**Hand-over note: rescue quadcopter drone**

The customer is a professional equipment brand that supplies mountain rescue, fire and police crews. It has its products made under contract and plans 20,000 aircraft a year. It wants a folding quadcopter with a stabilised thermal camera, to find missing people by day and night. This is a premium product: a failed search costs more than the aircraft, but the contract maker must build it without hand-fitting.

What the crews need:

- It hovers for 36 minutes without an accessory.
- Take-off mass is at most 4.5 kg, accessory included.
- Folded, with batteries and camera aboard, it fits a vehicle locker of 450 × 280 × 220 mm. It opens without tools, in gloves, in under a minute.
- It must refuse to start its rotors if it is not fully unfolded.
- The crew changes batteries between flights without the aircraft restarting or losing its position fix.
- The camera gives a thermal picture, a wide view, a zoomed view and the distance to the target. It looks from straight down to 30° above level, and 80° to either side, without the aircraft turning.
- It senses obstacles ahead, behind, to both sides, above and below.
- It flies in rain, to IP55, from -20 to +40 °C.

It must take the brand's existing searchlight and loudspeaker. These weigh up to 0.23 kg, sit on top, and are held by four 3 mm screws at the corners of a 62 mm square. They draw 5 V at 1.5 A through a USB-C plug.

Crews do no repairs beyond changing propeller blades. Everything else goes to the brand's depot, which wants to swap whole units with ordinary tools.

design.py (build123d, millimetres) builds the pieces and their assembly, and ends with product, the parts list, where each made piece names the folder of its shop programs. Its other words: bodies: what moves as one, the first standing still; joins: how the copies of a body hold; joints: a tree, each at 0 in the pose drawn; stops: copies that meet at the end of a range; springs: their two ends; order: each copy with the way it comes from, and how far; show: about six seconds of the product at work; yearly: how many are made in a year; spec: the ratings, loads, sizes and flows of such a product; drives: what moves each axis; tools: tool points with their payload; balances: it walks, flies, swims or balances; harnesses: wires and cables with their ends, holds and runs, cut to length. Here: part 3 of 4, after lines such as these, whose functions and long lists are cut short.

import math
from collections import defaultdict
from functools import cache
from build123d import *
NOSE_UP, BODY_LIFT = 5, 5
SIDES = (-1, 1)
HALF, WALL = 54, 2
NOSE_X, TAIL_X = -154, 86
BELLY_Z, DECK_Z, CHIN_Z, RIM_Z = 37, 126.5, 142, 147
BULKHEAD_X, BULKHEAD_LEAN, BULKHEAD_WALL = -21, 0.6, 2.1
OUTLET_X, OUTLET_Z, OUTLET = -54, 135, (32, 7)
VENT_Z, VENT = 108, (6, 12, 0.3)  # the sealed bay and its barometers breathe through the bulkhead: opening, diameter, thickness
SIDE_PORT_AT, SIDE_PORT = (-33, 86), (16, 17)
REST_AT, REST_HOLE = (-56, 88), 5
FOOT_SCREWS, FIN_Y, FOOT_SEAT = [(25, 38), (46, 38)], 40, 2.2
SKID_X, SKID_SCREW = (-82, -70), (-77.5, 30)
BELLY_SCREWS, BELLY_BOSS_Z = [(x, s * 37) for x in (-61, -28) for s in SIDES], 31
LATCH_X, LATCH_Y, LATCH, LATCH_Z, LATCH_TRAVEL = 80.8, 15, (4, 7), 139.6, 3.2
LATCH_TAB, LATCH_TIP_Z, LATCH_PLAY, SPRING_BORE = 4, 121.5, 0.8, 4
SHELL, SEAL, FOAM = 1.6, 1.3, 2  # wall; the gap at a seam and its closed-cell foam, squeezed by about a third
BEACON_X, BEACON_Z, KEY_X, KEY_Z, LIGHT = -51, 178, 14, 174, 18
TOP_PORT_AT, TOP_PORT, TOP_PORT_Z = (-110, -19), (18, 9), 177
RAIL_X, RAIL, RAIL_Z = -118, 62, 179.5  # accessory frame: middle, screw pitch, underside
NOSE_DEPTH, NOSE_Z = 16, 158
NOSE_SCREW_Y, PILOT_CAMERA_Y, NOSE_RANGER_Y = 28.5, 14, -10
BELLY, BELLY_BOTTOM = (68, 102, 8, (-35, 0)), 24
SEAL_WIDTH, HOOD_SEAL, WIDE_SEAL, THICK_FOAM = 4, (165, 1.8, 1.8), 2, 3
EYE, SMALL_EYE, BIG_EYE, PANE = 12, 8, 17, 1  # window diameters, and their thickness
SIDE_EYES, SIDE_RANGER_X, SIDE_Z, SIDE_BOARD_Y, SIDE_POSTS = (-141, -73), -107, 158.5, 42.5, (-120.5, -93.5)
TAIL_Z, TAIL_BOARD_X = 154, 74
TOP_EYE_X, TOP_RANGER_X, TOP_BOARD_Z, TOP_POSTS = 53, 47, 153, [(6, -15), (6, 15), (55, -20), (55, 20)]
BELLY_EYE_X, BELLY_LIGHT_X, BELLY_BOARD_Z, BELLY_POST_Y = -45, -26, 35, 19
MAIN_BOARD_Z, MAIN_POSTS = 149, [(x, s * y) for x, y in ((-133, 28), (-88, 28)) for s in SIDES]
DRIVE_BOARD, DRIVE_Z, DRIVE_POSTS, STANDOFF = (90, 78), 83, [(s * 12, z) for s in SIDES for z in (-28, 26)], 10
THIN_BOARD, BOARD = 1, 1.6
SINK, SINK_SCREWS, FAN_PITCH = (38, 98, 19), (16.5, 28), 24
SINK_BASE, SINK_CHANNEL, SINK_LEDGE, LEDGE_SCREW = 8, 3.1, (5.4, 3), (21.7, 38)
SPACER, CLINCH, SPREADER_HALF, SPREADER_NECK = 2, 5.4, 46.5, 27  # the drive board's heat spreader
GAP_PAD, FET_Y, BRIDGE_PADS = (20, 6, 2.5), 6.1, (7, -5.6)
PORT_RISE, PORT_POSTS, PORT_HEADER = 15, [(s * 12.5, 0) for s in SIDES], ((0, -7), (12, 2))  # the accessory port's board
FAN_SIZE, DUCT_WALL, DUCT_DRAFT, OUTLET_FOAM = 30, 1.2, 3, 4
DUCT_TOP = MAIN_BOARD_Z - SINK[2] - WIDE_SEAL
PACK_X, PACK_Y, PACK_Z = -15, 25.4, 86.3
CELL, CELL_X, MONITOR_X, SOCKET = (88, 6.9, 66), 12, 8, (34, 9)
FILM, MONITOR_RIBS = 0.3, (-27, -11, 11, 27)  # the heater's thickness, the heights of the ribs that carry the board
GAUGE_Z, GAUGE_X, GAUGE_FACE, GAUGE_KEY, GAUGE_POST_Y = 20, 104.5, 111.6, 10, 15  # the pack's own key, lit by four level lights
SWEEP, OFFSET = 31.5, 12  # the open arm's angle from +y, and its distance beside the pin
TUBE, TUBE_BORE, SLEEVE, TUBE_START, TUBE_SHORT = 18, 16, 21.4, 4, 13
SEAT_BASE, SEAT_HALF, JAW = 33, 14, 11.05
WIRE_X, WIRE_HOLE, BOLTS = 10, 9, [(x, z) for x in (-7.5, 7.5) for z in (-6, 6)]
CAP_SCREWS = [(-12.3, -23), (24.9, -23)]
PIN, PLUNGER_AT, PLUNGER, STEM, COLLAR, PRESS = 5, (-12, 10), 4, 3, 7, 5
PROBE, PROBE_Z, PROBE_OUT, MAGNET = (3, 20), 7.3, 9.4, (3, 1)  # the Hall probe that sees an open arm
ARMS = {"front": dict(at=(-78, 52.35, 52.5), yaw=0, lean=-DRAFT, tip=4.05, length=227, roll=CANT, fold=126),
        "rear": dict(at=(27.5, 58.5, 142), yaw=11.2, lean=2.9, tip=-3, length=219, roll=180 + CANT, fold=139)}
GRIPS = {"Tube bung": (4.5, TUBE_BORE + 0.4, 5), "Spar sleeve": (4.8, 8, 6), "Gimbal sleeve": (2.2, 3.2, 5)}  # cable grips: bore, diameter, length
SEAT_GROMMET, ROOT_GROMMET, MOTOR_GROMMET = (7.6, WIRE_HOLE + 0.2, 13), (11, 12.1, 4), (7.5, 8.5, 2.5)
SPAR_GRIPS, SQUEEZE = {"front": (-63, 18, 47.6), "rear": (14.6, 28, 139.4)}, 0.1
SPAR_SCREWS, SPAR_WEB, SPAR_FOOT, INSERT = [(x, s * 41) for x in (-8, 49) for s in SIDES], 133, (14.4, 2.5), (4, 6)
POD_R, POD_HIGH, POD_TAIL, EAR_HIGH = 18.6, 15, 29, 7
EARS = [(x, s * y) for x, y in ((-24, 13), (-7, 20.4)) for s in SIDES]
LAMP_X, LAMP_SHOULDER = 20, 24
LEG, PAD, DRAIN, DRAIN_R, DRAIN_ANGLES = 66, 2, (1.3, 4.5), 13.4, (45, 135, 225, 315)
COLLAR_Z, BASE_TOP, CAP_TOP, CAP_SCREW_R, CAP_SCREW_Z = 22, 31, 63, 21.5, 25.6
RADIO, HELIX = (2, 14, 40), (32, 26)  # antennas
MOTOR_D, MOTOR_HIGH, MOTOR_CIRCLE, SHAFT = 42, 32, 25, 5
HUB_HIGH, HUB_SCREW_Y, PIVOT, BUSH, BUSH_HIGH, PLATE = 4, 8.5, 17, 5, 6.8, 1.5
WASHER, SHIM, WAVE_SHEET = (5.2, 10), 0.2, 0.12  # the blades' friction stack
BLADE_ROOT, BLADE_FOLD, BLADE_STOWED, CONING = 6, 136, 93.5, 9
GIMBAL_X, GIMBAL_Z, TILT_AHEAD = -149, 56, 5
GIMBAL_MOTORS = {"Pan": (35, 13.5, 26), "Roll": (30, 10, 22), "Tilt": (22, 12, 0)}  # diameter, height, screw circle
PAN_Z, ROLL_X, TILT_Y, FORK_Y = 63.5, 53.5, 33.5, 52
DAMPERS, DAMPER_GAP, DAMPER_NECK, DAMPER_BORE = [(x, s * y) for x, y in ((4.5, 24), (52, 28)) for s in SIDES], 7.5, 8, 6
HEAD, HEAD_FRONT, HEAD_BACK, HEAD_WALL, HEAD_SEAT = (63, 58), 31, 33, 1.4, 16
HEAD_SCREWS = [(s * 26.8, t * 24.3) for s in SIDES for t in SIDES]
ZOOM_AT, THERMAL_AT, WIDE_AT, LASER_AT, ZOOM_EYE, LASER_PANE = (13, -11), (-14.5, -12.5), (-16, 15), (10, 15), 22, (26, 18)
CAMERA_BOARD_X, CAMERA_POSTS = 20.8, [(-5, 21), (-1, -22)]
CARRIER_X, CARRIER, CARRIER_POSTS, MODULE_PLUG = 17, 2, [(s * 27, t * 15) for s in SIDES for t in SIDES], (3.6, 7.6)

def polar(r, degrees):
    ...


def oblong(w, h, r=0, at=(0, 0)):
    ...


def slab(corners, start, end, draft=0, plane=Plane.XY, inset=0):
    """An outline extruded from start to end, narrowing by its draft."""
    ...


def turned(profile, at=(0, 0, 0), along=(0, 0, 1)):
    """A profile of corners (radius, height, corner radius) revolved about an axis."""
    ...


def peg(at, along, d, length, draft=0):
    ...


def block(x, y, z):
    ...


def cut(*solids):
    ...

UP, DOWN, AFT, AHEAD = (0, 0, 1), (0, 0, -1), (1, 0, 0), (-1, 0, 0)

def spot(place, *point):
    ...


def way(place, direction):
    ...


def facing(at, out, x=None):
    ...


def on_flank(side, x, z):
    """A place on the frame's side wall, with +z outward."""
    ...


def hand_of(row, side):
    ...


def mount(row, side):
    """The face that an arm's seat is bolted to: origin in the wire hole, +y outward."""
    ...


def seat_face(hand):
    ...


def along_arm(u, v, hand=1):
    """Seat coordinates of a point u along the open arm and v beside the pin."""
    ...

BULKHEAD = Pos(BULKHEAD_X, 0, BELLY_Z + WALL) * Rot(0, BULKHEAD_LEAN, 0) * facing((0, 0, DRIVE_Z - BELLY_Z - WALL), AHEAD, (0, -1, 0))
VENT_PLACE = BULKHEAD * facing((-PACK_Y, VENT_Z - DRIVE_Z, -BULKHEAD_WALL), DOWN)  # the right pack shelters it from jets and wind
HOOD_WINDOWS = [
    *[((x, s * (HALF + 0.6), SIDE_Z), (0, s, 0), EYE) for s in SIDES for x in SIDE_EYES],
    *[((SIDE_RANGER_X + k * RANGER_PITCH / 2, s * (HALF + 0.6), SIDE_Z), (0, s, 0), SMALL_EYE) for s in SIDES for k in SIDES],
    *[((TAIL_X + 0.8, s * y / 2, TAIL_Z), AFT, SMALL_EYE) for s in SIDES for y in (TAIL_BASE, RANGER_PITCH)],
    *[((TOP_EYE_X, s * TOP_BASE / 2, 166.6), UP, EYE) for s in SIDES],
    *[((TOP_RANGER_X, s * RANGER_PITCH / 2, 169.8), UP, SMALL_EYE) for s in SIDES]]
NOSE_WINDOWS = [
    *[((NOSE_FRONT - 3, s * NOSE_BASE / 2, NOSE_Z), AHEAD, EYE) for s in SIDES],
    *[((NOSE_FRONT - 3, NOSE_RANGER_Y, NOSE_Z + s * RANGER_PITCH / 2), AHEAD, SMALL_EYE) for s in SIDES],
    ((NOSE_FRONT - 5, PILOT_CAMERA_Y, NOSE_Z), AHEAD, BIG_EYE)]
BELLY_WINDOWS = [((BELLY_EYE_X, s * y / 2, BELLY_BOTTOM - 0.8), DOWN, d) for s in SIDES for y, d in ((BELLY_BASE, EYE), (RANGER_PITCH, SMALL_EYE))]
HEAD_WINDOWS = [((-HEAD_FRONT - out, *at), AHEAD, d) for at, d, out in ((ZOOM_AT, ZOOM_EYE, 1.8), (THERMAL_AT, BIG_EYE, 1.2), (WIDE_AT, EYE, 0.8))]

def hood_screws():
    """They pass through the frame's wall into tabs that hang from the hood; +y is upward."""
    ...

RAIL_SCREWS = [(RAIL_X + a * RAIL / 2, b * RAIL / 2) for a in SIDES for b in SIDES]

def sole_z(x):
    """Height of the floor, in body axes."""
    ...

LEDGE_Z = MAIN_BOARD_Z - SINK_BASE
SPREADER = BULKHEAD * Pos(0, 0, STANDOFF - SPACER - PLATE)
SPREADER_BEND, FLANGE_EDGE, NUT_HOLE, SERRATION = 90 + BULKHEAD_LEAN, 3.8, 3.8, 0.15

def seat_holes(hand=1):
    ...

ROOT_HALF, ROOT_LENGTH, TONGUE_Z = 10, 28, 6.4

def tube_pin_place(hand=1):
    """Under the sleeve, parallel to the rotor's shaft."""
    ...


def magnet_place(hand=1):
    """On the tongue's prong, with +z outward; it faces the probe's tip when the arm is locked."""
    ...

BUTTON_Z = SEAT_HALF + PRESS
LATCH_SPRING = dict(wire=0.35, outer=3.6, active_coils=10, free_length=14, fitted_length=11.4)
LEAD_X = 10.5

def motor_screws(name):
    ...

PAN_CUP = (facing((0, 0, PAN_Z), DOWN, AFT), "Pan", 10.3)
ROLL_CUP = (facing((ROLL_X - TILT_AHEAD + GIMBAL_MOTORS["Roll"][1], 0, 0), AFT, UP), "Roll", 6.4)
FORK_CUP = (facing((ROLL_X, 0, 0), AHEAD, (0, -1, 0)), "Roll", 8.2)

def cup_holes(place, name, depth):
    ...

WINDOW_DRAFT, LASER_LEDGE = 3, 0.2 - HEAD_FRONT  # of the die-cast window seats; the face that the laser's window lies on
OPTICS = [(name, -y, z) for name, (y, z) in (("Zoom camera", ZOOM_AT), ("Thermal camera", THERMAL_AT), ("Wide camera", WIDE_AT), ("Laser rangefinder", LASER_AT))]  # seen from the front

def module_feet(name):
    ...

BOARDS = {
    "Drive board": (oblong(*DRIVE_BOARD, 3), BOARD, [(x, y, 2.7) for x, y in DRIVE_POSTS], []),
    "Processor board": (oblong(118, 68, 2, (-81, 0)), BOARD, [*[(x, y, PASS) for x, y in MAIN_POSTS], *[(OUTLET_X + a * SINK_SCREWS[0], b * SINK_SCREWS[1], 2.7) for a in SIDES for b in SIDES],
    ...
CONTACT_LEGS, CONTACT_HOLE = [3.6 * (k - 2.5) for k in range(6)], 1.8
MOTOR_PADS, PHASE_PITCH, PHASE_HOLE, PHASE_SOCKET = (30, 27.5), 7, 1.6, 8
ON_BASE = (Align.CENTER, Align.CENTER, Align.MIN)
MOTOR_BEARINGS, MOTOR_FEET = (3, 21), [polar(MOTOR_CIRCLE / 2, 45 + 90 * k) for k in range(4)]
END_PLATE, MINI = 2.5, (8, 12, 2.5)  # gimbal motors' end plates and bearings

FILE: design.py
def make_fan_frame():
    with BuildPart() as frame:
        with BuildSketch():
            RectangleRounded(FAN_SIZE, FAN_SIZE, 2.5)
            Circle(13.8, mode=Mode.SUBTRACT)
            with GridLocations(FAN_PITCH, FAN_PITCH, 2, 2):
                Circle(1.6, mode=Mode.SUBTRACT)
        extrude(amount=10)
        Cylinder(8, 1.8, align=ON_BASE)
        with PolarLocations(10.6, 3, -90):
            Box(7.4, 3.4, 1.8, align=ON_BASE)
    return frame.part


def make_fan_rotor():
    with BuildPart() as rotor:
        add(peg((0, 0, 2.2), UP, 16, 7.3))
        with Locations((0, 0, 5.8)), PolarLocations(10, 7):
            Box(5.8, 7.5, 0.7, rotation=(45, 0, 0))
    return rotor.part


def make_hinge_bush():
    with BuildPart() as bush:
        add(turned([(2.5, -4), (3.2, -4), (3.53, -3.5), (3.53, 0), (5.5, 0), (5.5, 1), (2.5, 1)]))
    return bush.part


def make_hinge_nut():
    with BuildPart() as nut:
        with BuildSketch():
            RegularPolygon(4, 6, major_radius=False)
            Circle(PIN / 2, mode=Mode.SUBTRACT)
        extrude(amount=2.5)
    return nut.part


DISC, DISC_HIGH = (5.2, 10, 0.5), 0.58  # two nested, set to 300 N each


def make_disc_spring():
    bore, d, thick = DISC
    with BuildPart() as disc:
        add(turned([(d / 2, 0), (d / 2, thick), (bore / 2, DISC_HIGH), (bore / 2, DISC_HIGH - thick)]))
    return disc.part


def make_seat_grommet():
    bore, r, length = SEAT_GROMMET[0] / 2, SEAT_GROMMET[1] / 2, SEAT_GROMMET[2]
    with BuildPart() as grommet:
        add(turned([(bore, 0), (r, 0), (r, length), (bore, length), (bore, 7.5), (2.5, 6.7), (2.5, 6.3), (bore, 5.5)]))
    return grommet.part


def make_bay_vent():  # a disc of mesh on a ring of adhesive
    bore, r, thick = VENT[0] / 2, VENT[1] / 2, VENT[2]
    with BuildPart() as vent:
        add(turned([(bore, 0), (r, 0), (r, thick), (0, thick), (0, thick / 3), (bore, thick / 3)]))
    return vent.part


KEEPER_DROP = DAMPER_GAP + WALL + PLATE + 5.6  # leaves a damper 2 of stretch
KEEPER_SLIT, KEEPER_BARB = (1.1, 6.2), 1.3  # the pin's end is split, so that its two barbs close to pass the washer


def make_retaining_pin():
    end = -KEEPER_DROP - 1
    tip, (wide, deep) = end - 1.2, KEEPER_SLIT
    with BuildPart() as pin:
        add(turned([(0, 1), (5.5, 1), (5.5, 0), (3.1, 0), (3.1, -3.8), (1.1, -4.8), (1.1, end), (1.45, end), (0.8, tip), (0, tip)]))
        cut(slab(oblong(wide, 4), tip, tip + deep), *[block((-2, 2), (s * KEEPER_BARB / 2, s * 2), (tip, end)) for s in SIDES])
    return pin.part


def make_wave_washer():
    wave = (BUSH_HIGH - BLADE_ROOT - SHIM - WAVE_SHEET) / 2  # at its working height
    rims = [Edge.make_spline([(*polar(d / 2, angle), wave + polar(wave, 3 * angle)[0]) for angle in range(0, 360, 10)], periodic=True) for d in WASHER]
    with BuildPart() as washer:
        extrude(Face.make_surface_from_curves(*rims), amount=WAVE_SHEET, dir=UP)
    return washer.part


def clinch_fastener(hole, d, high):
    """Threaded M2.5; its serrated shank, on top, is pressed into the heat spreader."""
    shank, seat = (hole + SERRATION) / 2, high - PLATE
    with BuildPart() as fastener:
        add(turned([(1.25, 0), (d / 2, 0), (d / 2, seat), (shank, seat), (shank, high), (1.25, high)]))
    return fastener.part


def make_port_standoff():
    with BuildPart() as standoff:
        with BuildSketch():
            RegularPolygon(2, 6, major_radius=False)
            Circle(1, mode=Mode.SUBTRACT)
        extrude(amount=PORT_RISE)
    return standoff.part


def make_spar_insert():
    with BuildPart() as insert:
        Cylinder(INSERT[0] / 2, INSERT[1], align=(Align.CENTER, Align.CENTER, Align.MAX))
        Hole(1.5)
    return insert.part


def make_leg_pad():
    with BuildPart() as pad:
        add(turned([(0, 0), (10, 0), (8.4, -PAD), (0, -PAD)]))
    return pad.part


SCREWS = {  # metric screws and nuts are set with threadlocker; pivot screws have a dry locking patch instead, and the rail inserts lock by themselves
    "Shell screw": ("TAPPING", 2.2, 6.5), "Long screw": ("TAPPING", 2.2, 9.5), "Foot screw": ("TAPPING", 2.9, 8), "Sunk screw": ("ISO10642", 3, 10),
    "Motor screw": ("ISO7380", 3, 6), "Pivot screw": ("ISO7380", 3, 12), "Skid screw": ("ISO7380", 3, 10), "Hub screw": ("ISO10642", 3, 8), "Cap screw": ("ISO7380", 2.5, 8),
    "Board screw": ("ISO7380", 2.5, 6), "Pod screw": ("ISO4762", 2.5, 12), "Fan screw": ("ISO4762", 2.5, 16), "Case screw": ("ISO4762", 2, 20),
    "Pan screw": ("ISO10642", 2, 12), "Roll screw": ("ISO10642", 2, 8), "Fork screw": ("ISO10642", 2, 10), "Plate screw": ("ISO7045", 2, 4),
    "Spar screw": ("ISO7380", 3, 8), "Module screw": ("ISO10642", 2, 5), "Carrier screw": ("ISO7045", 2, 6), "Gauge screw": ("TAPPING", 2.2, 4.5)}


def screw(name):
    kind, d, length = SCREWS[name]
    r = d / 2
    head = {"TAPPING": [(r, 0), (1.9 * r, 0), (1.9 * r, r), (1.27 * r, 1.66 * r), (0, 1.66 * r)], "ISO7045": [(r, 0), (d, 0), (d, 0.7 * r), (1.2 * r, 1.6 * r), (0, 1.6 * r)],
            "ISO7380": [(r, 0), (1.89 * r, 0), (1.89 * r, 0.2 * r), (1.5 * r, 0.72 * r), (0.8 * r, 1.1 * r), (0, 1.1 * r)],
            "ISO4762": [(r, 0), (r + 0.5 + 0.4 * r, 0), (r + 0.5 + 0.4 * r, d, 0.3), (0, d)], "ISO10642": [(r, -1.24 * r), (2.24 * r, 0), (0, 0)]}[kind]
    tip = [(0.2, -length), (r, 0.8 * d - length)] if kind == "TAPPING" else [(0.76 * r, -length), (r, 0.24 * r - length)]
    with BuildPart() as part:
        add(turned([(0, -length), *tip, *head]))
        with BuildSketch(Plane.XY.offset(head[-1][1])):
            RegularPolygon(0.64 * r, 6, major_radius=False)
        extrude(amount=-0.8 * r, mode=Mode.SUBTRACT)
    return part.part


# ---- Where each copy stands, what it moves with and when it goes in
BODY = Pos(0, 0, BODY_LIFT) * Rot(0, NOSE_UP, 0)
AIRFRAME = "airframe"
SIDE_NAMES = {-1: "left", 1: "right"}
PROPELLERS = {("front", -1): (-57, 15, -15), ("front", 1): (80, 12, -13), ("rear", -1): (133, 7, -7), ("rear", 1): (130, 0, 0)}  # hub's angle from the arm, and each blade's from the hub
STOWED = {f"{row} {SIDE_NAMES[side]} {part}": folded - drawn  # both blades in line with the arm
          for (row, side), angles in PROPELLERS.items() for part, folded, drawn in zip(("rotor", "blade 1", "blade 2"), (90 - 2 * side if row == "rear" else -90, BLADE_STOWED, -BLADE_STOWED), angles)}
PLACES, BODIES = defaultdict(list), defaultdict(list)
ORDER, JOINS, JOINTS, STOPS, SPRINGS, DRIVES = [], [], [], [], [], []


def fit(steps, name, body, places, out=UP, travel=30, path=None, to=None):
    """Places copies of a piece and lists their step. out and path are in the piece's own axes; to is (copy, join)."""
    names = []
    for place in places if isinstance(places, list) else [places]:
        PLACES[name].append(place)
        names.append(f"{name}-{len(PLACES[name])}")
        BODIES[body].append(names[-1])
        JOINS.extend([[names[-1], *to]] if to else [])
        move = entry(place, out, travel, path)
        if len(names) > 1 and all(steps[-1].get(key) == value for key, value in move.items()):
            steps[-1]["put"].append(names[-1])
        else:
            steps.append({"put": [names[-1]], **move})
    return names if isinstance(places, list) else names[0]


def entry(place, out=UP, travel=30, path=None):
    if path:
        return {"path": [[round(v, 4) for v in way(place, move)] for move in path]}
    return {"from": [round(v, 5) for v in way(place, out)], "travel": travel}


def fit_group(steps, name, inner, place, **move):
    steps += [{"group": name, "steps": inner}, {"put": ["@" + name], **entry(place, **move)}]


def fit_unit(steps, parts, place, **move):
    """The parts (piece, body, place) of one bought unit go in together."""
    names = [fit([], *part) for part in parts]
    steps.append({"put": names, **entry(place, **move)})
    return names


def joint(name, kind, on, moves, place, axis=UP, **more):
    JOINTS.append({"name": name, "type": kind, "on": on, "moves": moves, "at": place.position, "axis": way(place, axis), **more})


def loaded_board(name, body, place):
    steps = []
    bare = fit(steps, name, body, place)
    for piece, x, y, turn in BOARDS[name][3]:
        fit(steps, piece, body, place * Pos(x, y, BOARDS[name][1]) * Rot(0, 0, turn), to=(bare, "solder"))
    return bare, steps

def fit_board(name, place, screws="Shell screw", steps=ORDER, body=AIRFRAME, **move):
    bare, inner = loaded_board(name, body, place)
    fit_group(steps, bare.lower(), inner, place, **move)
    if screws:
        fit(steps, screws, body, [place * Pos(x, y, BOARDS[name][1]) for x, y, _ in BOARDS[name][2]])


def fit_windows(steps, body, place, windows, shell):
    for at, out, d in windows:
        name = {EYE: "Window", SMALL_EYE: "Small window", ZOOM_EYE: "Zoom window", BIG_EYE: "Pilot window" if body == AIRFRAME else "Germanium window"}[d]
        fit(steps, name, body, place * facing(at, out) * Pos(0, 0, -PANE), travel=10, to=(shell, "glue"))


def grip_place(name, place, at, along, out):
    """A cable grip with its middle at `at`; it goes in from its +x side."""
    return place * facing(at, along, out) * Pos(0, 0, -GRIPS[name][2] / 2)


def seat_place(row, side):
    return BODY * mount(row, side) * seat_face(hand_of(row, side)).inverse()


def root_place(row, side):
    return seat_place(row, side) * Rot(0, 0, 90 + hand_of(row, side) * SWEEP)


def pod_place(row, side):
    hand = hand_of(row, side)
    return root_place(row, side) * Pos(ARMS[row]["length"], hand * OFFSET, 0) * Rot(-hand * ARMS[row]["roll"], 0, 0)


FLIP = Rot(180, 0, 0)
DRIVE_PLACE = BODY * BULKHEAD * Pos(0, 0, STANDOFF)
MAIN_PLACE, TOP_PLACE = BODY * Pos(0, 0, MAIN_BOARD_Z), BODY * Pos(0, 0, TOP_BOARD_Z)
SINK_PLACE = BODY * Pos(OUTLET_X, 0, MAIN_BOARD_Z - SINK[2])
GIMBAL = BODY * Pos(GIMBAL_X, 0, GIMBAL_Z)
YOKE = GIMBAL * Pos(-TILT_AHEAD, 0, 0)
CAMERA = YOKE * Rot(0, -NOSE_UP, 0)


def bridge_place(row, side):
    """The middle of a motor's three sockets on the drive board."""
    return DRIVE_PLACE * Pos(-side * MOTOR_PADS[0], MOTOR_PADS[1] * (1 if row == "rear" else -1), 0) * Rot(0, 0, 180 * (row == "front"))


def probe_place(row, side):
    """Its leads leave at the origin, inside the spar."""
    return BODY * mount(row, side) * facing((0, PROBE_OUT - PROBE[1], PROBE_Z), (0, 1, 0), UP)


def pack_place(side):
    return BODY * Pos(PACK_X, side * PACK_Y, PACK_Z)


def build_frame():
    fit(ORDER, "Frame", AIRFRAME, BODY)
    fit(ORDER, "Front spar", AIRFRAME, BODY, travel=130)
    fit(ORDER, "Spar insert", AIRFRAME, [BODY * Pos(x, y, SPAR_WEB) for x, y in SPAR_SCREWS], to=("Frame-1", "press"))
    fit(ORDER, "Rear spar", AIRFRAME, BODY, travel=40)
    fit(ORDER, "Spar screw", AIRFRAME, [BODY * Pos(x, y, SPAR_WEB + SPAR_FOOT[1]) for x, y in SPAR_SCREWS])
    for s in SIDES:
        fit(ORDER, "Spar seal", AIRFRAME, BODY * Pos(0, s * (HALF - 1.2), 0) * Plane.XZ.location, (0, 0, -s), to=("Rear spar-1", "glue"))
        foot = fit(ORDER, SIDE_NAMES[s].title() + " foot", AIRFRAME, BODY, (0, s, 0))
        fit(ORDER, "Foot screw", AIRFRAME, [BODY * facing((x, s * (FIN_Y + FOOT_SEAT), z), (0, s, 0)) for x, z in FOOT_SCREWS])
        fit(ORDER, "Foot pad", AIRFRAME, BODY * Pos(47.5, s * 45.6, sole_z(47.5)) * Rot(0, -NOSE_UP, 0), DOWN, to=(foot, "glue"))
    bare, steps = loaded_board("Drive board", AIRFRAME, DRIVE_PLACE)
    fit(steps, "Battery plug", AIRFRAME, [DRIVE_PLACE * Pos(s * PACK_Y, PACK_Z - DRIVE_Z, 0) * FLIP for s in SIDES], to=(bare, "solder"))
    fit(steps, "Phase socket", AIRFRAME, [bridge_place(*corner) * Pos(k * PHASE_PITCH, 0, BOARD) for corner in PROPELLERS for k in (-1, 0, 1)], to=(bare, "solder"))
    fit(steps, "Bridge pad", AIRFRAME, [bridge_place(*corner) * Pos(0, y, 0) * FLIP for corner in PROPELLERS for y in BRIDGE_PADS], to=(bare, "glue"))
    plate = []
    spreader = fit(plate, "Heat spreader", AIRFRAME, BODY * SPREADER)
    fit(plate, "Standoff", AIRFRAME, [BODY * BULKHEAD * Pos(x, y, 0) for x, y in DRIVE_POSTS], to=(spreader, "press"))
    fit(plate, "Clinch nut", AIRFRAME, [BODY * Pos(OUTLET_X + LEDGE_SCREW[0], s * LEDGE_SCREW[1], LEDGE_Z - 2 * PLATE) for s in SIDES], DOWN, 5, to=(spreader, "press"))
    fit(plate, "Board spacer", AIRFRAME, [DRIVE_PLACE * Pos(x, y, -SPACER) for x, y in DRIVE_POSTS])
    fit_group(plate, "bridges", steps, DRIVE_PLACE)
    fit(plate, "Board screw", AIRFRAME, [DRIVE_PLACE * Pos(x, y, BOARD) for x, y in DRIVE_POSTS])
    fit_group(ORDER, "drive board", plate, BODY, path=[(-14, 0, 0), (0, 0, 130)])
    fit(ORDER, "Board screw", AIRFRAME, [BODY * BULKHEAD * Pos(x, y, -BULKHEAD_WALL) * FLIP for x, y in DRIVE_POSTS], travel=120)


def build_arm(row, side):
    hand, name = hand_of(row, side), f"{row} {SIDE_NAMES[side]}"
    arm, rotor, lock, letter = name + " arm", name + " rotor", name + " lock", " A" if hand > 0 else " B"
    seat, root, pod = seat_place(row, side), root_place(row, side), pod_place(row, side)
    tray = fit(ORDER, "Seat" + letter, AIRFRAME, seat, (0, 1, 0))
    fit(ORDER, "Sunk screw", AIRFRAME, [seat * facing(hole["at"], -Vector(hole["along"])) for hole in seat_holes(hand)[:4]], travel=50)
    fit(ORDER, "Seat grommet", AIRFRAME, BODY * mount(row, side) * facing((0, 4.5 - SEAT_GROMMET[2], 0), (0, 1, 0)), travel=60, to=(tray, "press"))
    fit(ORDER, "Arm probe", AIRFRAME, probe_place(row, side), travel=60, to=(tray, "glue"))
    steps = []
    knuckle = fit(steps, "Root" + letter, arm, root)
    fit(steps, "Hinge bush", arm, [root * turn * Pos(0, 0, ROOT_HALF) for turn in (Rot(), FLIP)], to=(knuckle, "press"))
    fit(steps, "Root grommet", arm, root * facing((-1, hand * OFFSET, 0), AFT), travel=35, to=(knuckle, "glue"))
    fit(steps, "Arm magnet", arm, root * magnet_place(hand) * Pos(0, 0, -MAGNET[1]), to=(knuckle, "glue"))
    tube = fit(steps, row.title() + " tube", arm, root * facing((TUBE_START, hand * OFFSET, 0), AFT, way(tube_pin_place(hand), UP)), to=(knuckle, "glue"))
    fit(steps, "Tube pin", arm, root * tube_pin_place(hand), to=(knuckle, "press"))
    saddle = fit(steps, "Motor seat", arm, pod, to=(tube, "glue"))
    motor = pod * Pos(0, 0, POD_HIGH)
    spin = motor * Rot(0, 0, PROPELLERS[row, side][0])
    base, _, bell, *_ = fit_unit(steps, [("Motor base", arm, motor), ("Motor stator", arm, motor), ("Motor bell", rotor, spin),
                                         *[(piece, on, motor * Pos(0, 0, z)) for z in MOTOR_BEARINGS for piece, on in (("Motor bearing outer", arm), ("Motor bearing inner", rotor))]], motor)
    fit(steps, "Motor screw", arm, [motor * Pos(x, y, -2.5) * FLIP for x, y in MOTOR_FEET])
    steps[-3:] = [{"group": name + " motor", "steps": steps[-3:]}, {"put": [f"@{name} motor"], **entry(pod)}]
    fit(steps, "Motor grommet", arm, motor * Pos(LEAD_X, 0, 0) * FLIP, to=(saddle, "glue"))
    lens = fit(steps, row.title() + " light lens", arm, pod, AFT, to=(saddle, "glue"))
    fit(steps, "Light board", arm, pod * facing((LAMP_X - THIN_BOARD, 0, 0), AFT, (0, 1, 0)), path=[(0, 0, -4), (0, -30, 0)], to=(lens, "glue"))
    if row == "front":
        inner = []
        leg = fit(inner, "Leg", arm, pod * FLIP)
        fit(inner, "Radio antenna", arm, pod * Pos(0, 0, 2 - LEG), travel=70, to=(leg, "glue"))
        fit(inner, "Leg pad", arm, pod * Pos(0, 0, -LEG), DOWN, to=(leg, "glue"))
    else:
        inner = []
        stand = fit(inner, "Antenna base", arm, pod * FLIP)
        fit(inner, "Cap seal", arm, pod * FLIP * Pos(0, 0, BASE_TOP - 1.25))
        fit(inner, "Satellite antenna", arm, pod * FLIP * Pos(0, 0, BASE_TOP), to=(stand, "glue"))
    plunger_at = seat * Pos(*along_arm(*PLUNGER_AT, hand), 0)
    spring = fit(ORDER, "Lock spring", AIRFRAME, plunger_at * Pos(0, 0, -JAW))
    plunger = fit(ORDER, "Plunger", lock, plunger_at)
    fit_group(ORDER, arm, steps, seat, path=[(0, 0, 29), (0, 60, 0)])
    fit(ORDER, "Tube bung", arm, grip_place("Tube bung", pod, (-TUBE_SHORT - GRIPS["Tube bung"][2] / 2, 0, 0), AFT, DOWN), path=[(0, 0, 14), (30, 0, 0)], to=(tube, "press"))
    x, y, z = SPAR_GRIPS[row]
    fit(ORDER, "Spar sleeve", AIRFRAME, grip_place("Spar sleeve", BODY, (x, side * y, z), AFT, UP), AFT, to=(f"{row.title()} spar-1", "glue"))
    cap = fit(ORDER, "Seat cap" + letter, AIRFRAME, seat, path=[(0, 0, 14), (hand * 50, 40, 0)])
    fit(ORDER, "Hinge pin", AIRFRAME, seat * Pos(0, 0, SEAT_HALF), travel=35)
    for piece, drop in (("Shim", 0), ("Disc spring", SHIM), ("Disc spring", SHIM + DISC[2]), ("Hinge nut", SHIM + DISC[2] + DISC_HIGH)):  # they draw the jaws onto the bushes: 1 N m holds a folded arm
        fit(ORDER, piece, AIRFRAME, seat * FLIP * Pos(0, 0, SEAT_HALF + drop), travel=12)
    fit(ORDER, "Cap screw", AIRFRAME, [seat * Pos(hand * x, y, SEAT_HALF) for x, y in CAP_SCREWS], travel=12)
    button = fit(ORDER, "Lock button", lock, plunger_at * Pos(0, 0, BUTTON_Z), travel=10, to=(plunger, "press"))
    fit_group(ORDER, name + " pod", inner, pod, out=DOWN)
    fit(ORDER, "Pod screw", arm, [pod * FLIP * Pos(x, y, EAR_HIGH) for x, y in EARS])
    if row == "rear":
        fit(ORDER, "Antenna cap", arm, pod * FLIP, travel=40)
        fit(ORDER, "Long screw", arm, [pod * FLIP * facing((0, s * CAP_SCREW_R, CAP_SCREW_Z), (0, s, 0)) for s in SIDES])
    fold = ARMS[row]["fold"]
    joint(lock, "slide", AIRFRAME, lock, plunger_at, DOWN, range=[0, PRESS])
    STOPS.extend([{"joint": lock, "at": 0, "between": [plunger, cap]}, {"joint": lock, "at": PRESS, "between": [button, cap]}, {"joint": name + " fold", "at": 0, "between": [knuckle, tray]}])
    SPRINGS.append({"copy": spring, "from": [AIRFRAME, spot(plunger_at, 0, 0, -JAW)], "to": [lock, spot(plunger_at, 0, 0, 1)]})
    first = {f"rear {SIDE_NAMES[side]} lock": PRESS, f"rear {SIDE_NAMES[side]} fold": ARMS["rear"]["fold"]} if row == "front" else {}  # the rear arms fold first
    joint(name + " fold", "hinge", AIRFRAME, arm, seat, (0, 0, -hand), range=[0, fold], after={lock: PRESS, **STOWED, **first}, holds_by=[plunger, knuckle], lifted=True)
    joint(rotor, "hinge", arm, rotor, motor)
    DRIVES.append({"joint": rotor, "by": [base, bell], "rated": 0.25, "peak": 0.5, "speed": 39000})


def turns_left(row, side):
    return hand_of(row, side) < 0


def build_propeller(row, side):
    name = f"{row} {SIDE_NAMES[side]}"
    rotor = name + " rotor"
    place = pod_place(row, side) * Pos(0, 0, POD_HIGH + MOTOR_HIGH) * Rot(0, 0, PROPELLERS[row, side][0])
    hub = fit(ORDER, "Hub", rotor, place)
    fit(ORDER, "Hub screw", rotor, [place * Pos(0, s * HUB_SCREW_Y, HUB_HIGH) for s in SIDES])
    pivots = [place * Rot(0, 0, turn) * Pos(PIVOT, 0, HUB_HIGH) for turn in (0, 180)]
    fit(ORDER, "Blade bush", rotor, pivots)
    for k, pivot in enumerate(pivots, 1):
        body, angle = f"{name} blade {k}", PROPELLERS[row, side][k]
        upright = Rot() if row == "front" else FLIP
        blade = fit(ORDER, "Blade CCW" if turns_left(row, side) else "Blade CW", body, pivot * Pos(0, 0, BLADE_ROOT / 2) * Rot(0, 0, angle) * upright, way(upright, UP))
        shim = fit(ORDER, "Shim", body, pivot * Pos(0, 0, BLADE_ROOT))
        washer = fit(ORDER, "Wave washer", rotor, pivot * Pos(0, 0, BLADE_ROOT + SHIM))
        joint(body, "hinge", rotor, body, pivot, range=[-BLADE_FOLD - angle, BLADE_FOLD - angle], holds_by=[washer, shim])
        STOPS.extend({"joint": body, "at": s * BLADE_FOLD - angle, "between": [blade, hub]} for s in SIDES)
    fit(ORDER, "Hub plate", rotor, place * Pos(0, 0, HUB_HIGH + BUSH_HIGH))
    fit(ORDER, "Pivot screw", rotor, [pivot * Pos(0, 0, BUSH_HIGH + PLATE) for pivot in pivots])


def gimbal_motor(steps, name, fixed, moving, place, turn=0, **move):
    high = GIMBAL_MOTORS[name][1]
    parts = [(name + " motor case", fixed, place), (name + " motor rotor", moving, place * Rot(0, 0, turn)), (name + " motor stator", fixed, place)]
    return fit_unit(steps, parts + [(name + " motor bearing", fixed, place * Pos(0, 0, z)) for z in (1, high - END_PLATE - 0.3 - MINI[2])], place, **move)[:2]


PAN_MOTOR = GIMBAL * facing((0, 0, PAN_Z + GIMBAL_MOTORS["Pan"][1]), DOWN, AFT)
ROLL_MOTOR = YOKE * facing((ROLL_X + GIMBAL_MOTORS["Roll"][1], 0, 0), AHEAD, UP)
TILT_MOTOR = YOKE * facing((0, -TILT_Y - GIMBAL_MOTORS["Tilt"][1], 0), (0, 1, 0), AFT)
ARM_GRIPS, FORK_GRIPS = [((22, 0, 59.45), AFT), ((62.15, 0, 21), DOWN)], [((49.95, -21, 0), (0, -1, 0)), ((24, -48.25, 0), AHEAD)]  # in the cable channels


def build_gimbal():
    head, steps = [], []
    back = fit(head, "Camera back", "camera", CAMERA)
    fit_board("Camera board", CAMERA * facing((CAMERA_BOARD_X + BOARD, 0, 0), AHEAD, (0, -1, 0)), "Plate screw", head, "camera")
    bench, optics = CAMERA * facing((CARRIER_X + CARRIER, 0, 0), AHEAD, (0, -1, 0)), []
    fit(optics, "Optics carrier", "camera", bench)
    for name, x, y in OPTICS:
        fit(optics, name, "camera", bench * Pos(x, y, CARRIER))
        fit(optics, "Module screw", "camera", [bench * Pos(x + u, y + v, 0) * FLIP for u, v in module_feet(name)])
    fit_group(head, "optics", optics, bench)
    fit(head, "Carrier screw", "camera", [bench * Pos(x, y, CARRIER) for x, y in CARRIER_POSTS], travel=55)
    fork = fit(steps, "Fork", "fork", YOKE)
    fit_group(steps, "camera", head, CAMERA, out=AHEAD, travel=60)
    tilt = gimbal_motor(steps, "Tilt", "fork", "camera", TILT_MOTOR, -NOSE_UP, out=DOWN)
    idler = YOKE * facing((0, TILT_Y, 0), (0, 1, 0))
    trunnion = fit(steps, "Trunnion", "camera", idler, to=(back, "glue"))
    outer, inner = fit_unit(steps, [("Tilt bearing outer", "fork", idler * Pos(0, 0, 7.5)), ("Tilt bearing inner", "camera", idler * Pos(0, 0, 7.5))], idler)
    roll_steps = []
    roll = gimbal_motor(roll_steps, "Roll", "pan arm", "fork", ROLL_MOTOR, -90, out=DOWN)
    fit(roll_steps, "Fork screw", "fork", [YOKE * facing(hole["at"], -Vector(hole["along"])) for hole in cup_holes(*FORK_CUP)])
    steps[1:1] = roll_steps
    arm_steps = []
    arm = fit(arm_steps, "Pan arm", "pan arm", GIMBAL)
    pan = gimbal_motor(arm_steps, "Pan", AIRFRAME, "pan arm", PAN_MOTOR, out=DOWN)
    fit(arm_steps, "Pan screw", "pan arm", [GIMBAL * facing(hole["at"], -Vector(hole["along"])) for hole in cup_holes(*PAN_CUP)])
    fit_group(steps, "pan arm", arm_steps, GIMBAL, out=AFT, travel=90)
    fit(steps, "Roll screw", "pan arm", [GIMBAL * facing(hole["at"], -Vector(hole["along"])) for hole in cup_holes(*ROLL_CUP)])
    top = GIMBAL * Pos(0, 0, PAN_Z + GIMBAL_MOTORS["Pan"][1])
    plate = fit(steps, "Damper plate", AIRFRAME, top)  # it floats on the dampers and is counted with the airframe
    fit(steps, "Plate screw", AIRFRAME, [top * Pos(x, y, PLATE) for x, y in motor_screws("Pan")])
    dampers = fit(steps, "Damper", AIRFRAME, [top * Pos(x, y, PLATE) for x, y in DAMPERS], to=(plate, "snap"))
    fit_group(ORDER, "gimbal", steps, BODY, path=[(0, 0, -5), (-100, 0, 0)])
    for x, y in DAMPERS:
        head = BODY * Pos(GIMBAL_X + x, y, CHIN_Z + WALL + 1.8)
        pin = fit(ORDER, "Retaining pin", AIRFRAME, head)
        fit(ORDER, "Retaining washer", AIRFRAME, head * Pos(0, 0, -KEEPER_DROP) * FLIP, travel=6, to=(pin, "snap"))
    # Grommet and sleeves are threaded on the wires before their plugs go on, and seated here
    fit(ORDER, "Chin grommet", AIRFRAME, BODY * Pos(NOSE_X, 0, CHIN_Z), AHEAD, to=("Frame-1", "press"))
    for body, link, place, out, grips in (("pan arm", arm, GIMBAL, (0, -1, 0), ARM_GRIPS), ("fork", fork, YOKE, DOWN, FORK_GRIPS)):
        fit(ORDER, "Gimbal sleeve", body, [grip_place("Gimbal sleeve", place, *grip, out) for grip in grips], AFT, 12, to=(link, "glue"))
    JOINS.extend([[tilt[0], fork, "glue"], [tilt[1], back, "glue"], [outer, fork, "glue"], [inner, trunnion, "glue"], *[[damper, "Frame-1", "snap"] for damper in dampers]])
    joint("gimbal pan", "hinge", AIRFRAME, "pan arm", GIMBAL * Pos(0, 0, PAN_Z), range=[-105, 105])
    joint("gimbal roll", "hinge", "pan arm", "fork", YOKE * Pos(ROLL_X, 0, 0), AHEAD, range=[-45, 45])
    joint("gimbal tilt", "hinge", "fork", "camera", YOKE * Pos(0, -TILT_Y, 0), (0, 1, 0), range=[NOSE_UP - 135, NOSE_UP + 60])
    for axis, by, rated, peak in (("pan", pan, 0.08, 0.15), ("roll", roll, 0.05, 0.1), ("tilt", tilt, 0.03, 0.06)):
        DRIVES.append({"joint": "gimbal " + axis, "by": by, "rated": rated, "peak": peak, "speed": 90})
    return arm, fork


def build_electronics():
    fit_board("Nose board", BODY * facing((NOSE_X, 0, NOSE_Z), AHEAD, (0, -1, 0)), None)
    fit(ORDER, "Nose seal", AIRFRAME, BODY * Pos(NOSE_X - (SEAL + FOAM) / 2, 0, 0) * Plane.YZ.location, DOWN, to=("Frame-1", "glue"))
    fit_windows(ORDER, AIRFRAME, BODY, NOSE_WINDOWS, fit(ORDER, "Nose", AIRFRAME, BODY, AHEAD))
    fit(ORDER, "Long screw", AIRFRAME, [BODY * facing((NOSE_X + 3.66, s * NOSE_SCREW_Y, NOSE_Z), AFT) for s in SIDES], travel=12)
    fit_board("Tail board", BODY * facing((TAIL_BOARD_X, 0, TAIL_Z), AFT, (0, 1, 0)), out=(0, 1, 0))
    fit_board("Belly board", BODY * facing((BELLY_EYE_X, 0, BELLY_BOARD_Z), DOWN, AFT))
    fit_board("Positioning board", TOP_PLACE)
    duct = fit(ORDER, "Air duct", AIRFRAME, BODY, travel=75, to=("Frame-1", "glue"))
    fit(ORDER, "Duct seal", AIRFRAME, BODY * Pos(0, 0, DUCT_TOP), travel=40, to=(duct, "glue"))
    fit(ORDER, "Outlet seal", AIRFRAME, [BODY * on_flank(s, OUTLET_X, DUCT_TOP) * Pos(0, 0, -WALL - OUTLET_FOAM) for s in SIDES], (0, 1, 0), to=("Frame-1", "glue"))
    bare, steps = loaded_board("Processor board", AIRFRAME, MAIN_PLACE)
    under = MAIN_PLACE * Pos(OUTLET_X, 0, 0) * FLIP
    chip = fit(steps, "Processor", AIRFRAME, under, to=(bare, "solder"))
    fit(steps, "Thermal pad", AIRFRAME, under * Pos(0, 0, 2), to=(chip, "glue"))
    fit(steps, "Heat sink", AIRFRAME, SINK_PLACE, DOWN)
    fit(steps, "Board screw", AIRFRAME, [MAIN_PLACE * Pos(x, y, BOARD) for x, y, _ in BOARDS["Processor board"][2][4:8]])
    port = MAIN_PLACE * Pos(*TOP_PORT_AT, 0)
    fit(steps, "Port standoff", AIRFRAME, [port * Pos(x, y, BOARD) for x, y in PORT_POSTS])
    fit(steps, "Plate screw", AIRFRAME, [port * Pos(x, y, 0) * FLIP for x, y in PORT_POSTS])
    fit(steps, "Port board", AIRFRAME, port * Pos(0, 0, BOARD + PORT_RISE), to=("Port header-1", "solder"))
    fit(steps, "Plate screw", AIRFRAME, [port * Pos(x, y, 2 * BOARD + PORT_RISE) for x, y in PORT_POSTS])
    fan = SINK_PLACE * FLIP
    by = fit_unit(steps, [("Fan frame", AIRFRAME, fan), ("Fan rotor", "fan", fan)], fan)
    fit(steps, "Fan screw", AIRFRAME, [fan * Pos(a * FAN_PITCH / 2, b * FAN_PITCH / 2, 10) for a in SIDES for b in SIDES])
    fit_group(ORDER, "processor", steps, BODY, travel=60)
    fit(ORDER, "Shell screw", AIRFRAME, [MAIN_PLACE * Pos(x, y, BOARD) for x, y in MAIN_POSTS])
    fit(ORDER, "Board screw", AIRFRAME, [BODY * Pos(OUTLET_X + LEDGE_SCREW[0], s * LEDGE_SCREW[1], LEDGE_Z + SINK_LEDGE[1]) for s in SIDES])
    for s in SIDES:
        fit_board("Side board", BODY * facing((SIDE_RANGER_X, s * SIDE_BOARD_Y, SIDE_Z), (0, s, 0), (-s, 0, 0)))
    joint("fan", "hinge", AIRFRAME, "fan", fan)
    DRIVES.append({"joint": "fan", "by": by, "rated": 0.0003, "peak": 0.0006, "speed": 51000})


def close_up(arm, fork):
    front = fit(ORDER, "Camera front", "camera", CAMERA, AHEAD, 45)
    fit(ORDER, "Case screw", "camera", [CAMERA * facing((-HEAD_SEAT, y, z), AHEAD) for y, z in HEAD_SCREWS], travel=45)
    fit_windows(ORDER, "camera", CAMERA, HEAD_WINDOWS, front)
    fit(ORDER, "Laser window", "camera", CAMERA * facing((LASER_LEDGE, *LASER_AT), AHEAD, (0, 1, 0)), to=(front, "glue"))
    fit(ORDER, "Pan arm cover", "pan arm", GIMBAL, path=[(0, -8, 0), (-18, -30, 3), (-70, 0, 0)], to=(arm, "glue"))
    fit(ORDER, "Fork cover", "fork", YOKE, DOWN, to=(fork, "glue"))
    fit(ORDER, "Fork cap", "fork", [YOKE * facing((0, s * FORK_Y, 0), (0, s, 0), AFT) for s in SIDES], travel=10, to=(fork, "glue"))
    for s in SIDES:
        name, place = SIDE_NAMES[s] + " latch", BODY * Pos(LATCH_X, s * LATCH_Y, LATCH_Z)
        latch = fit(ORDER, "Battery latch", name, place, travel=45)
        spring = fit(ORDER, "Latch spring", AIRFRAME, place * Pos(0, 0, LATCH_TAB))
        joint(name, "slide", AIRFRAME, name, place, range=[0, LATCH_TRAVEL])
        STOPS.extend([{"joint": name, "at": 0, "between": [latch, "Frame-1"]}, {"joint": name, "at": LATCH_TRAVEL, "between": [latch, "Hood-1"]}])
        SPRINGS.append({"copy": spring, "from": [AIRFRAME, spot(place, 0, 0, LATCH_TAB + LATCH_SPRING["fitted_length"])], "to": [name, spot(place, 0, 0, LATCH_TAB)]})
    fit(ORDER, "Tail seal", AIRFRAME, BODY * Pos(0, 0, RIM_Z), to=("Frame-1", "glue"))
    fit(ORDER, "Hood seal", AIRFRAME, [BODY * Pos(-71.2, s * (HALF - 0.9), RIM_Z + HOOD_SEAL[2] / 2) for s in SIDES], to=("Frame-1", "glue"))
    steps = []
    hood = fit(steps, "Hood", AIRFRAME, BODY)
    fit_windows(steps, AIRFRAME, BODY, HOOD_WINDOWS, hood)
    fit(steps, "Top beacon", AIRFRAME, BODY * Pos(BEACON_X, 0, BEACON_Z), to=(hood, "glue"))
    fit(steps, "Power key", AIRFRAME, BODY * Pos(KEY_X, 0, KEY_Z), to=(hood, "snap"))
    fit(steps, "Top port cover", AIRFRAME, BODY * Pos(*TOP_PORT_AT, TOP_PORT_Z), to=(hood, "snap"))
    fit(steps, "Rail insert", AIRFRAME, [BODY * Pos(x, y, RAIL_Z) for x, y in RAIL_SCREWS], to=(hood, "press"))
    fit(steps, "Accessory frame", AIRFRAME, BODY * Pos(RAIL_X, 0, RAIL_Z))
    fit(steps, "Spar screw", AIRFRAME, [BODY * Pos(RAIL_X + a * RAIL / 2, b * RAIL / 2, RAIL_Z + PLATE) for a in SIDES for b in SIDES])
    fit_group(ORDER, "hood", steps, BODY, travel=50)
    fit(ORDER, "Shell screw", AIRFRAME, [BODY * place for place in hood_screws()], travel=12)
    fit(ORDER, "Side port cover", AIRFRAME, BODY * on_flank(-1, *SIDE_PORT_AT), to=("Frame-1", "snap"))
    fit(ORDER, "Blade rest", AIRFRAME, [BODY * on_flank(s, *REST_AT) for s in SIDES], to=("Frame-1", "snap"))
    fit(ORDER, "Bay vent", AIRFRAME, BODY * VENT_PLACE, travel=120, to=("Frame-1", "glue"))
    fit(ORDER, "Skid", AIRFRAME, BODY, DOWN)
    fit(ORDER, "Skid screw", AIRFRAME, [BODY * Pos(SKID_SCREW[0], s * SKID_SCREW[1], BELLY_Z - 3) * FLIP for s in SIDES])
    fit(ORDER, "Belly seal", AIRFRAME, BODY * Pos(0, 0, BELLY_Z - THICK_FOAM), DOWN, 45, to=("Frame-1", "glue"))
    cover = fit(ORDER, "Belly cover", AIRFRAME, BODY, DOWN, 45)
    fit(ORDER, "Shell screw", AIRFRAME, [BODY * Pos(x, y, BELLY_BOSS_Z - SHELL) * FLIP for x, y in BELLY_SCREWS])
    fit_windows(ORDER, AIRFRAME, BODY, BELLY_WINDOWS, cover)
    fit(ORDER, "Belly beacon", AIRFRAME, BODY * Pos(BELLY_LIGHT_X, 0, BELLY_BOTTOM - 0.8) * FLIP, to=(cover, "glue"))


def build_battery(side):
    name, place = SIDE_NAMES[side] + " battery", pack_place(side)
    bare, core = loaded_board("Monitor board", name, place * facing((MONITOR_X + BOARD, 0, 0), AHEAD, (0, -1, 0)))
    # Squeezed foam holds the cells on all six sides and leaves them room to swell; their tabs carry no load
    fit(core, "End pad", name, [place * facing((MONITOR_X + BOARD, a * 10.5, b * 10), AFT, (0, 1, 0)) for a in SIDES for b in SIDES], to=(bare, "glue"))
    heater = fit(core, "Heater film", name, place, AFT, to=(bare, "solder"))
    for s in SIDES:
        cells = [heater]
        for k in range(3):
            cells.append(fit(core, "Cell", name, place * Pos(0, s * (FILM / 2 + (k + 0.5) * CELL[1]), 0), (0, s, 0), to=(bare, "solder")))  # by nickel tabs
            JOINS.append([cells[-1], cells[-2], "glue"])
        fit(core, "Side pad", name, place * facing((CELL_X + 40, s * (FILM / 2 + 3 * CELL[1]), 0), (0, s, 0), AFT), to=(cells[3], "glue"))
        fit(core, "End pad", name, place * facing((CELL_X + CELL[0], s * 10.5, -4), AFT, (0, 1, 0)), to=(cells[2], "glue"))
        fit(core, "Cell pad", name, [place * facing((CELL_X + 38, s * 10.5, up * CELL[2] / 2), (0, 0, up), AFT) for up in SIDES], to=(cells[2], "glue"))
    steps, lid = [], []
    case = fit(steps, "Battery case", name, place)
    JOINS.append([f"Battery socket-{len(PLACES['Battery socket'])}", case, "glue"])
    cap = fit(lid, "Battery cap", name, place, to=(case, "weld"))
    fit(lid, "Gauge key", name, place * facing((GAUGE_FACE, 0, GAUGE_Z), AFT), to=(cap, "snap"))
    gauge = place * facing((GAUGE_X - THIN_BOARD, 0, GAUGE_Z), AFT, (0, 1, 0))
    fit(lid, "Gauge board", name, gauge, DOWN)
    fit(lid, "Gauge screw", name, [gauge * Pos(s * GAUGE_POST_Y, 0, 0) * FLIP for s in SIDES])
    fit_group(core, name + " cap", lid, place, out=AFT)
    fit_group(steps, name + " core", core, place, out=AFT, travel=100)
    fit(ORDER, "Plug seal", AIRFRAME, BODY * BULKHEAD * Pos(-side * PACK_Y, PACK_Z - DRIVE_Z, -BULKHEAD_WALL) * FLIP, travel=120, to=("Frame-1", "glue"))
    fit_group(ORDER, name, steps, place, out=AFT, travel=120)
    ORDER[-1]["aside"] = {f"Battery latch-{SIDES.index(side) + 1}": way(BODY, (0, 0, LATCH_TRAVEL - 0.1))}
    joint(name, "slide", AIRFRAME, name, place, AFT, range=[0, 110], comes_out=True, after={SIDE_NAMES[side] + " latch": LATCH_TRAVEL})
    STOPS.append({"joint": name, "at": 0, "between": [case, "Frame-1"]})


build_frame()
for corner in PROPELLERS:
    build_arm(*corner)
gimbal_links = build_gimbal()
build_electronics()
close_up(*gimbal_links)
for corner in PROPELLERS:
    build_propeller(*corner)
for bay in SIDES:
    build_battery(bay)


# ---- Wiring
SENSOR_PINS = ["+3V3", "GND", "SDA", "SCL", "A_P", "A_N", "B_P", "B_N"]
NOSE_PINS, BELLY_PINS = [*SENSOR_PINS, "PILOT_P", "PILOT_N"], [*SENSOR_PINS, "STROBE"]
TOP_PINS = [*SENSOR_PINS, "RTK1_TX", "RTK1_RX", "RTK2_TX", "RTK2_RX", "READY", "KEY"]
POWER_PINS = ["+22V", "+22V", "+22V", "GND", "GND", "GND", "+3V3", "RUN"]
DRIVE_PINS = ["KEY", "GND", "SDA", "SCL", *["BELLY_" + net for net in SENSOR_PINS[4:]], "ESC1", "ESC2", "ESC3", "ESC4", "GND", "USB_P", "USB_N"]
MOTOR_PINS, CAMERA_PINS = ["+12V_MOTORS", "GND", "BUS"], ["BUS", "+12V_CAMERA", "GND", "VIDEO_P", "VIDEO_N", "GND"]
GIMBAL_PINS = MOTOR_PINS + CAMERA_PINS[1:]
LIGHT_PINS, PROBE_PINS, FAN_PINS = ["+12V", "RED", "GREEN"], ["+3V3", "GND", "OPEN"], ["+12V_CAMERA", "FAN"]
PORT_PINS = ["+12V_PORT", "+12V_PORT", "PORT_N", "PORT_P", "GND", "GND"]
GAUGE_PINS = ["WAKE", "PRESSED", "GND", "LEVEL1", "LEVEL2", "LEVEL3", "LEVEL4"]


def seen_from(sensor, pins=SENSOR_PINS):
    """The processor's names for a sensor board's nets: each board has its own branch of the I2C bus."""
    return [f"{sensor}_{net}" if net in SENSOR_PINS[2:] else net for net in pins]


def arm_pins(number, row):
    """The drive board's names for the nets of an arm's lamp and probe."""
    return [f"+12V_ARM{number}", f"{row.upper()}_RED", f"{row.upper()}_GREEN", f"PROBE{number}", "GND", f"OPEN{number}"]


def battery_pins(plus, minus, bay=""):
    return [(net, x, 0, 2.8, 3.4) for x, net in zip(CONTACT_LEGS, [plus, plus, bay + "SDA", bay + "SCL", minus, minus])]


def port_pins():
    return [(net, 2 * k - 5, 0, 1.35, 1.35) for k, net in enumerate(PORT_PINS)]


PROCESSOR_SOCKETS = {  # series, place, turn, nets
    "J1": ("GH", (-25.6, -25.2), 90, POWER_PINS), "J2": ("SH", (-25.6, 21.8), 90, DRIVE_PINS),
    "J3": ("SH", (-25.6, -11.8), 90, seen_from("TAIL")), "J4": ("SH", (-25.6, 3.3), 90, seen_from("TOP", TOP_PINS)),
    "J5": ("SH", (-78, -20), -90, seen_from("LEFT")), "J6": ("SH", (-78, 20), -90, seen_from("RIGHT")),
    "J7": ("SH", (-123, 17), -90, seen_from("NOSE", NOSE_PINS)), "J8": ("SH", (-128, 0), -90, GIMBAL_PINS)}
FAN_WIRE = 0.8  # the heat sink's last fin presses the fan's two wires into the duct seal

RADIO_SOCKET, LIGHT_SOCKET, FAN_SOCKET = (-79, 30), (13.5, 19), (-25.6, 0)
COLOURS = {"+22V": "red", "+12V": "red", "+3V3": "orange", "GND": "black", "SDA": "blue", "SCL": "yellow"}
COAX_LEAD, VIDEO_LEAD = {"kind": "coax", "d": 0.81}, {"kind": "micro coax AWG42, 45 ohm", "d": 0.3}


def socket(board_copy, ref, **more):
    return {"board": board_copy, "ref": ref, **more}


def lead(copy, place, at, out, by="lead", **more):
    return {"on": copy, "by": by, "at": spot(place, *at), "out": way(place, out), "row": way(place, (0, 1, 0)), **more}


def grip(name, number):
    place = PLACES[name][number - 1]
    return {"by": f"{name}-{number}", "at": spot(place, 0, 0, GRIPS[name][2] / 2), "along": way(place, UP)}


def led(place, *points, side=1):
    return [spot(place, x, side * y, z) for x, y, z in points]


def wires(start, end, nets, size, far_nets=None, amps=0.3, skip=0):
    """Pin k + skip of one end to pin k of the other."""
    kinds = [next((kind for kind in COLOURS if kind in net), "signal") for net in far_nets or nets]
    return [[net if net == far else f"{net}>{far}", f"{start}.{k + skip}", f"{end}.{k}", f"{size} {COLOURS.get(kind, ('white', 'green', 'grey')[k % 3])}", amps if kind[0] in "+G" else 0.05]
            for k, (net, far, kind) in enumerate(zip(nets, far_nets or nets, kinds), 1)]


def arm_harness(k, row, side):
    hand, pod, root, seat, twin = hand_of(row, side), pod_place(row, side), root_place(row, side), seat_place(row, side), SIDES.index(side) + 1
    ends = {"motor": lead(f"Motor base-{k}", pod, (LEAD_X, 0, POD_HIGH), DOWN, pitch=2.4), "light": socket(f"Light board-{k}", "J1", out=way(pod, AHEAD)),
            "bridge": lead(f"Phase socket-{3 * k - 1}", bridge_place(row, side) * Rot(0, 0, -90), (0, 0, BOARD + 1), UP, "bullet", pitch=PHASE_PITCH),
            "probe": lead(f"Arm probe-{k}", probe_place(row, side), (0, 0, 0), DOWN, pitch=0.8), "lamp": socket("Drive board-1", f"J1{k}", keyed="label", fitted_in_place=True)}
    holds = {"pod": grip("Tube bung", k), "body": grip("Spar sleeve", k)}
    fold = [*led(root, (20, OFFSET, 0), (0, OFFSET, 0), side=hand), *[spot(seat, hand * x, y, 0) for x, y in ((-0.5, -10.5), (WIRE_X - 1, -24), (WIRE_X, -SEAT_BASE))]]

    def inside(*points):
        return led(BODY, *points, side=side)

    if row == "front":
        ends |= {"aerial": lead(f"Radio antenna-{twin}", pod, (0, 0, 2 - LEG + RADIO[2]), UP, "solder"),
                 "radio": socket("Processor board-1", f"J1{twin}", exit=way(BODY, (0, side, 0)), after="@processor")}
        holds["wall"] = {"by": "tape", "on": "Frame-1", "at": spot(BODY * on_flank(side, -78, 122), 0, 0, -WALL - 0.5), "along": way(BODY, UP)}
        runs = [["aerial", 60, "pod"], ["pod", 311, *fold, *inside((-78, 42, 53), (-73, 29, 54)), "body"], ["body", 24, *inside((-54, 23, 51)), "bridge"],
                ["body", 30, *inside((-50, 15, 58)), "lamp"], ["body", 105, *inside((-50, 22, 52), (-50, 36, 80)), "wall"], ["wall", 46, *inside((-81, 44, 146)), "radio"]]
    else:
        ends |= {"aerial": lead(f"Satellite antenna-{twin}", pod, (0, 0, -BASE_TOP), UP, "solder"),
                 "radio": socket("Positioning board-1", f"J{twin + 1}", exit=way(BODY, (0, side, 0)), after="@positioning board-1")}
        runs = [["aerial", 67, "pod"], ["pod", 297, *fold, *inside((26, 48, 142), (27, 36, 144)), "body"],
                {"via": ["body", 99, *inside((-12, 24, 133), (-27, 22, 126.5), (-42, 21.5, 124.5), (-55, 23, 124), (-62, 26, 118), (-57, 29.5, 111.5)), "bridge"], "dressed": True},
                ["body", 95, *inside((-20, 21, 133), (-31, 19.5, 127), (-37, 19, 116), (-47, 17, 106)), "lamp"], ["body", 59, *inside((-4, 30, 143), (0, 33, 152), (12, 31, 156.5)), "radio"]]
    return {"name": f"{row.title()} {SIDE_NAMES[side]} arm", "after": f"@{row} {SIDE_NAMES[side]} arm", "ends": ends, "holds": holds,
            "runs": [{"via": ["motor", 34, "pod"], "cover": "sleeve"}, ["light", 35, "pod"], ["probe", 36 if row == "front" else 28, "body"], *runs],
            "wires": [*[[f"M{k}_{phase}", f"bridge.{n}", f"motor.{n}", f"AWG20 silicone {colour}", 8] for n, (phase, colour) in enumerate(zip("UVW", ("black", "grey", "white")), 1)],
                      *wires("lamp", "light", arm_pins(k, row)[:3], "AWG30 silicone", LIGHT_PINS, 0.1), *wires("lamp", "probe", arm_pins(k, row)[3:], "AWG30 PTFE", PROBE_PINS, 0.01, 3)],
            "cables": [{**COAX_LEAD, "from": "radio", "to": "aerial"}]}


def link(name, ref, far_end, far_nets, length, points, after, size="AWG32 PTFE", amps=0.3):
    """A plugged lead from one of the processor's sockets."""
    return {"name": name, "after": after, "ends": {"processor": socket("Processor board-1", ref, keyed="label"), "far": socket(*far_end, keyed="label")},
            "runs": [{"via": ["processor", length, *led(BODY, *points), "far"], "cover": "twisted"}],
            "wires": wires("processor", "far", PROCESSOR_SOCKETS[ref][3], size, far_nets, amps)}


def gimbal_harness():
    """Five fine wires and a pair of micro-coax twist along the hollow pan and roll shafts, three and the pair along the tilt shaft. Motors and camera have a fused supply each."""
    stations = ["processor", "pan", "roll", "tilt"]
    motors = [wire for start, end, amps in zip(stations, stations[1:], (0.9, 0.6, 0.3))
              for wire in wires(start, end, MOTOR_PINS[:2], "AWG28 silicone" if amps > 0.8 else "AWG30 silicone", amps=amps) + wires(start, end, MOTOR_PINS, "AWG32 PTFE")[2:]]
    video = [{**VIDEO_LEAD, "from": "processor", "to": "camera", "cores": [[CAMERA_PINS[pin - 1], str(pin + 2), str(pin), "white", 0.02]]} for pin in (4, 5)]  # soldered to their contacts, both screens to the last one
    return {"name": "Gimbal", "after": "Pan arm-1",  # threaded and soldered while both of this arm's cups are still open
            "ends": {"processor": socket("Processor board-1", "J8", after="@processor", fitted_in_place=True), "camera": socket("Camera board-1", "J1", fitted_in_place=True),
                     "pan": lead("Pan motor case-1", PAN_MOTOR, (-4.7, 0, 0), DOWN, "solder", pitch=1.2, after="Pan motor case-1"),
                     "roll": lead("Roll motor case-1", ROLL_MOTOR, (7, 0, -0.6), AFT, "solder", pitch=1.2, after="Roll motor case-1"),
                     "tilt": lead("Tilt motor case-1", TILT_MOTOR, (6, 0, -0.6), AFT, "solder", pitch=1.2)},
            "holds": {"chin": {"by": "Chin grommet-1", "at": spot(BODY, GIMBAL_X, 0, CHIN_Z + WALL), "along": way(BODY, DOWN)},
                      **{name: grip("Gimbal sleeve", k) for k, name in enumerate(("shoulder", "elbow", "yoke", "wrist"), 1)},
                      **{name: {"at": spot(YOKE, *at), "along": way(YOKE, along)} for name, at, along in (("roll tap", (67.15, 0, 14), DOWN), ("tilt tap", (17, -48.25, 0), AHEAD))}},
            "runs": [["processor", 21, "chin"], ["chin", 12, "pan"], ["chin", 60, *led(GIMBAL, (0, 0, 78), (0, 0, 66)), "shoulder"],
                     ["shoulder", 60, *led(GIMBAL, (30, 0, 58), (59.5, 0, 31.4)), "elbow"], ["elbow", 6, "roll tap"], ["roll tap", 8, "roll"],
                     ["roll tap", 50, *led(YOKE, (66.8, 0, 8), (62, 0, 0), (55, 0, 0), (50, -8, 0)), "yoke"],
                     ["yoke", 43, *led(YOKE, (43, -41, 0)), "wrist"], ["wrist", 7, "tilt tap"], ["tilt tap", 11, "tilt"],
                     ["tilt tap", 55, *led(YOKE, (8, -49, 0), (0, -44, 0), (0, -30, 0)), "camera"]],
            "wires": [*motors, ["BUS", "tilt.3", "camera.1", "AWG32 PTFE white", 0.05], *wires("processor", "camera", CAMERA_PINS, "AWG30 PTFE", amps=0.45, skip=2)[1:3]],
            "cables": video}


def gauge_harness(k, side):
    return {"name": f"{SIDE_NAMES[side].title()} gauge", "after": f"@{SIDE_NAMES[side]} battery cap",
            "ends": {"monitor": socket(f"Monitor board-{k}", "J4"), "gauge": socket(f"Gauge board-{k}", "J1", after=f"Gauge board-{k}")},
            "runs": [{"via": ["monitor", 122, *led(pack_place(side), (7, 18, 33), (14, 19.3, 34.2), (99, 19.8, 34.5), (103, 19.8, 34.3), (103.5, 18, 30), (102.5, 8, 26)), "gauge"], "dressed": True}],
            "wires": wires("monitor", "gauge", GAUGE_PINS, "AWG32 PTFE", amps=0.05)}
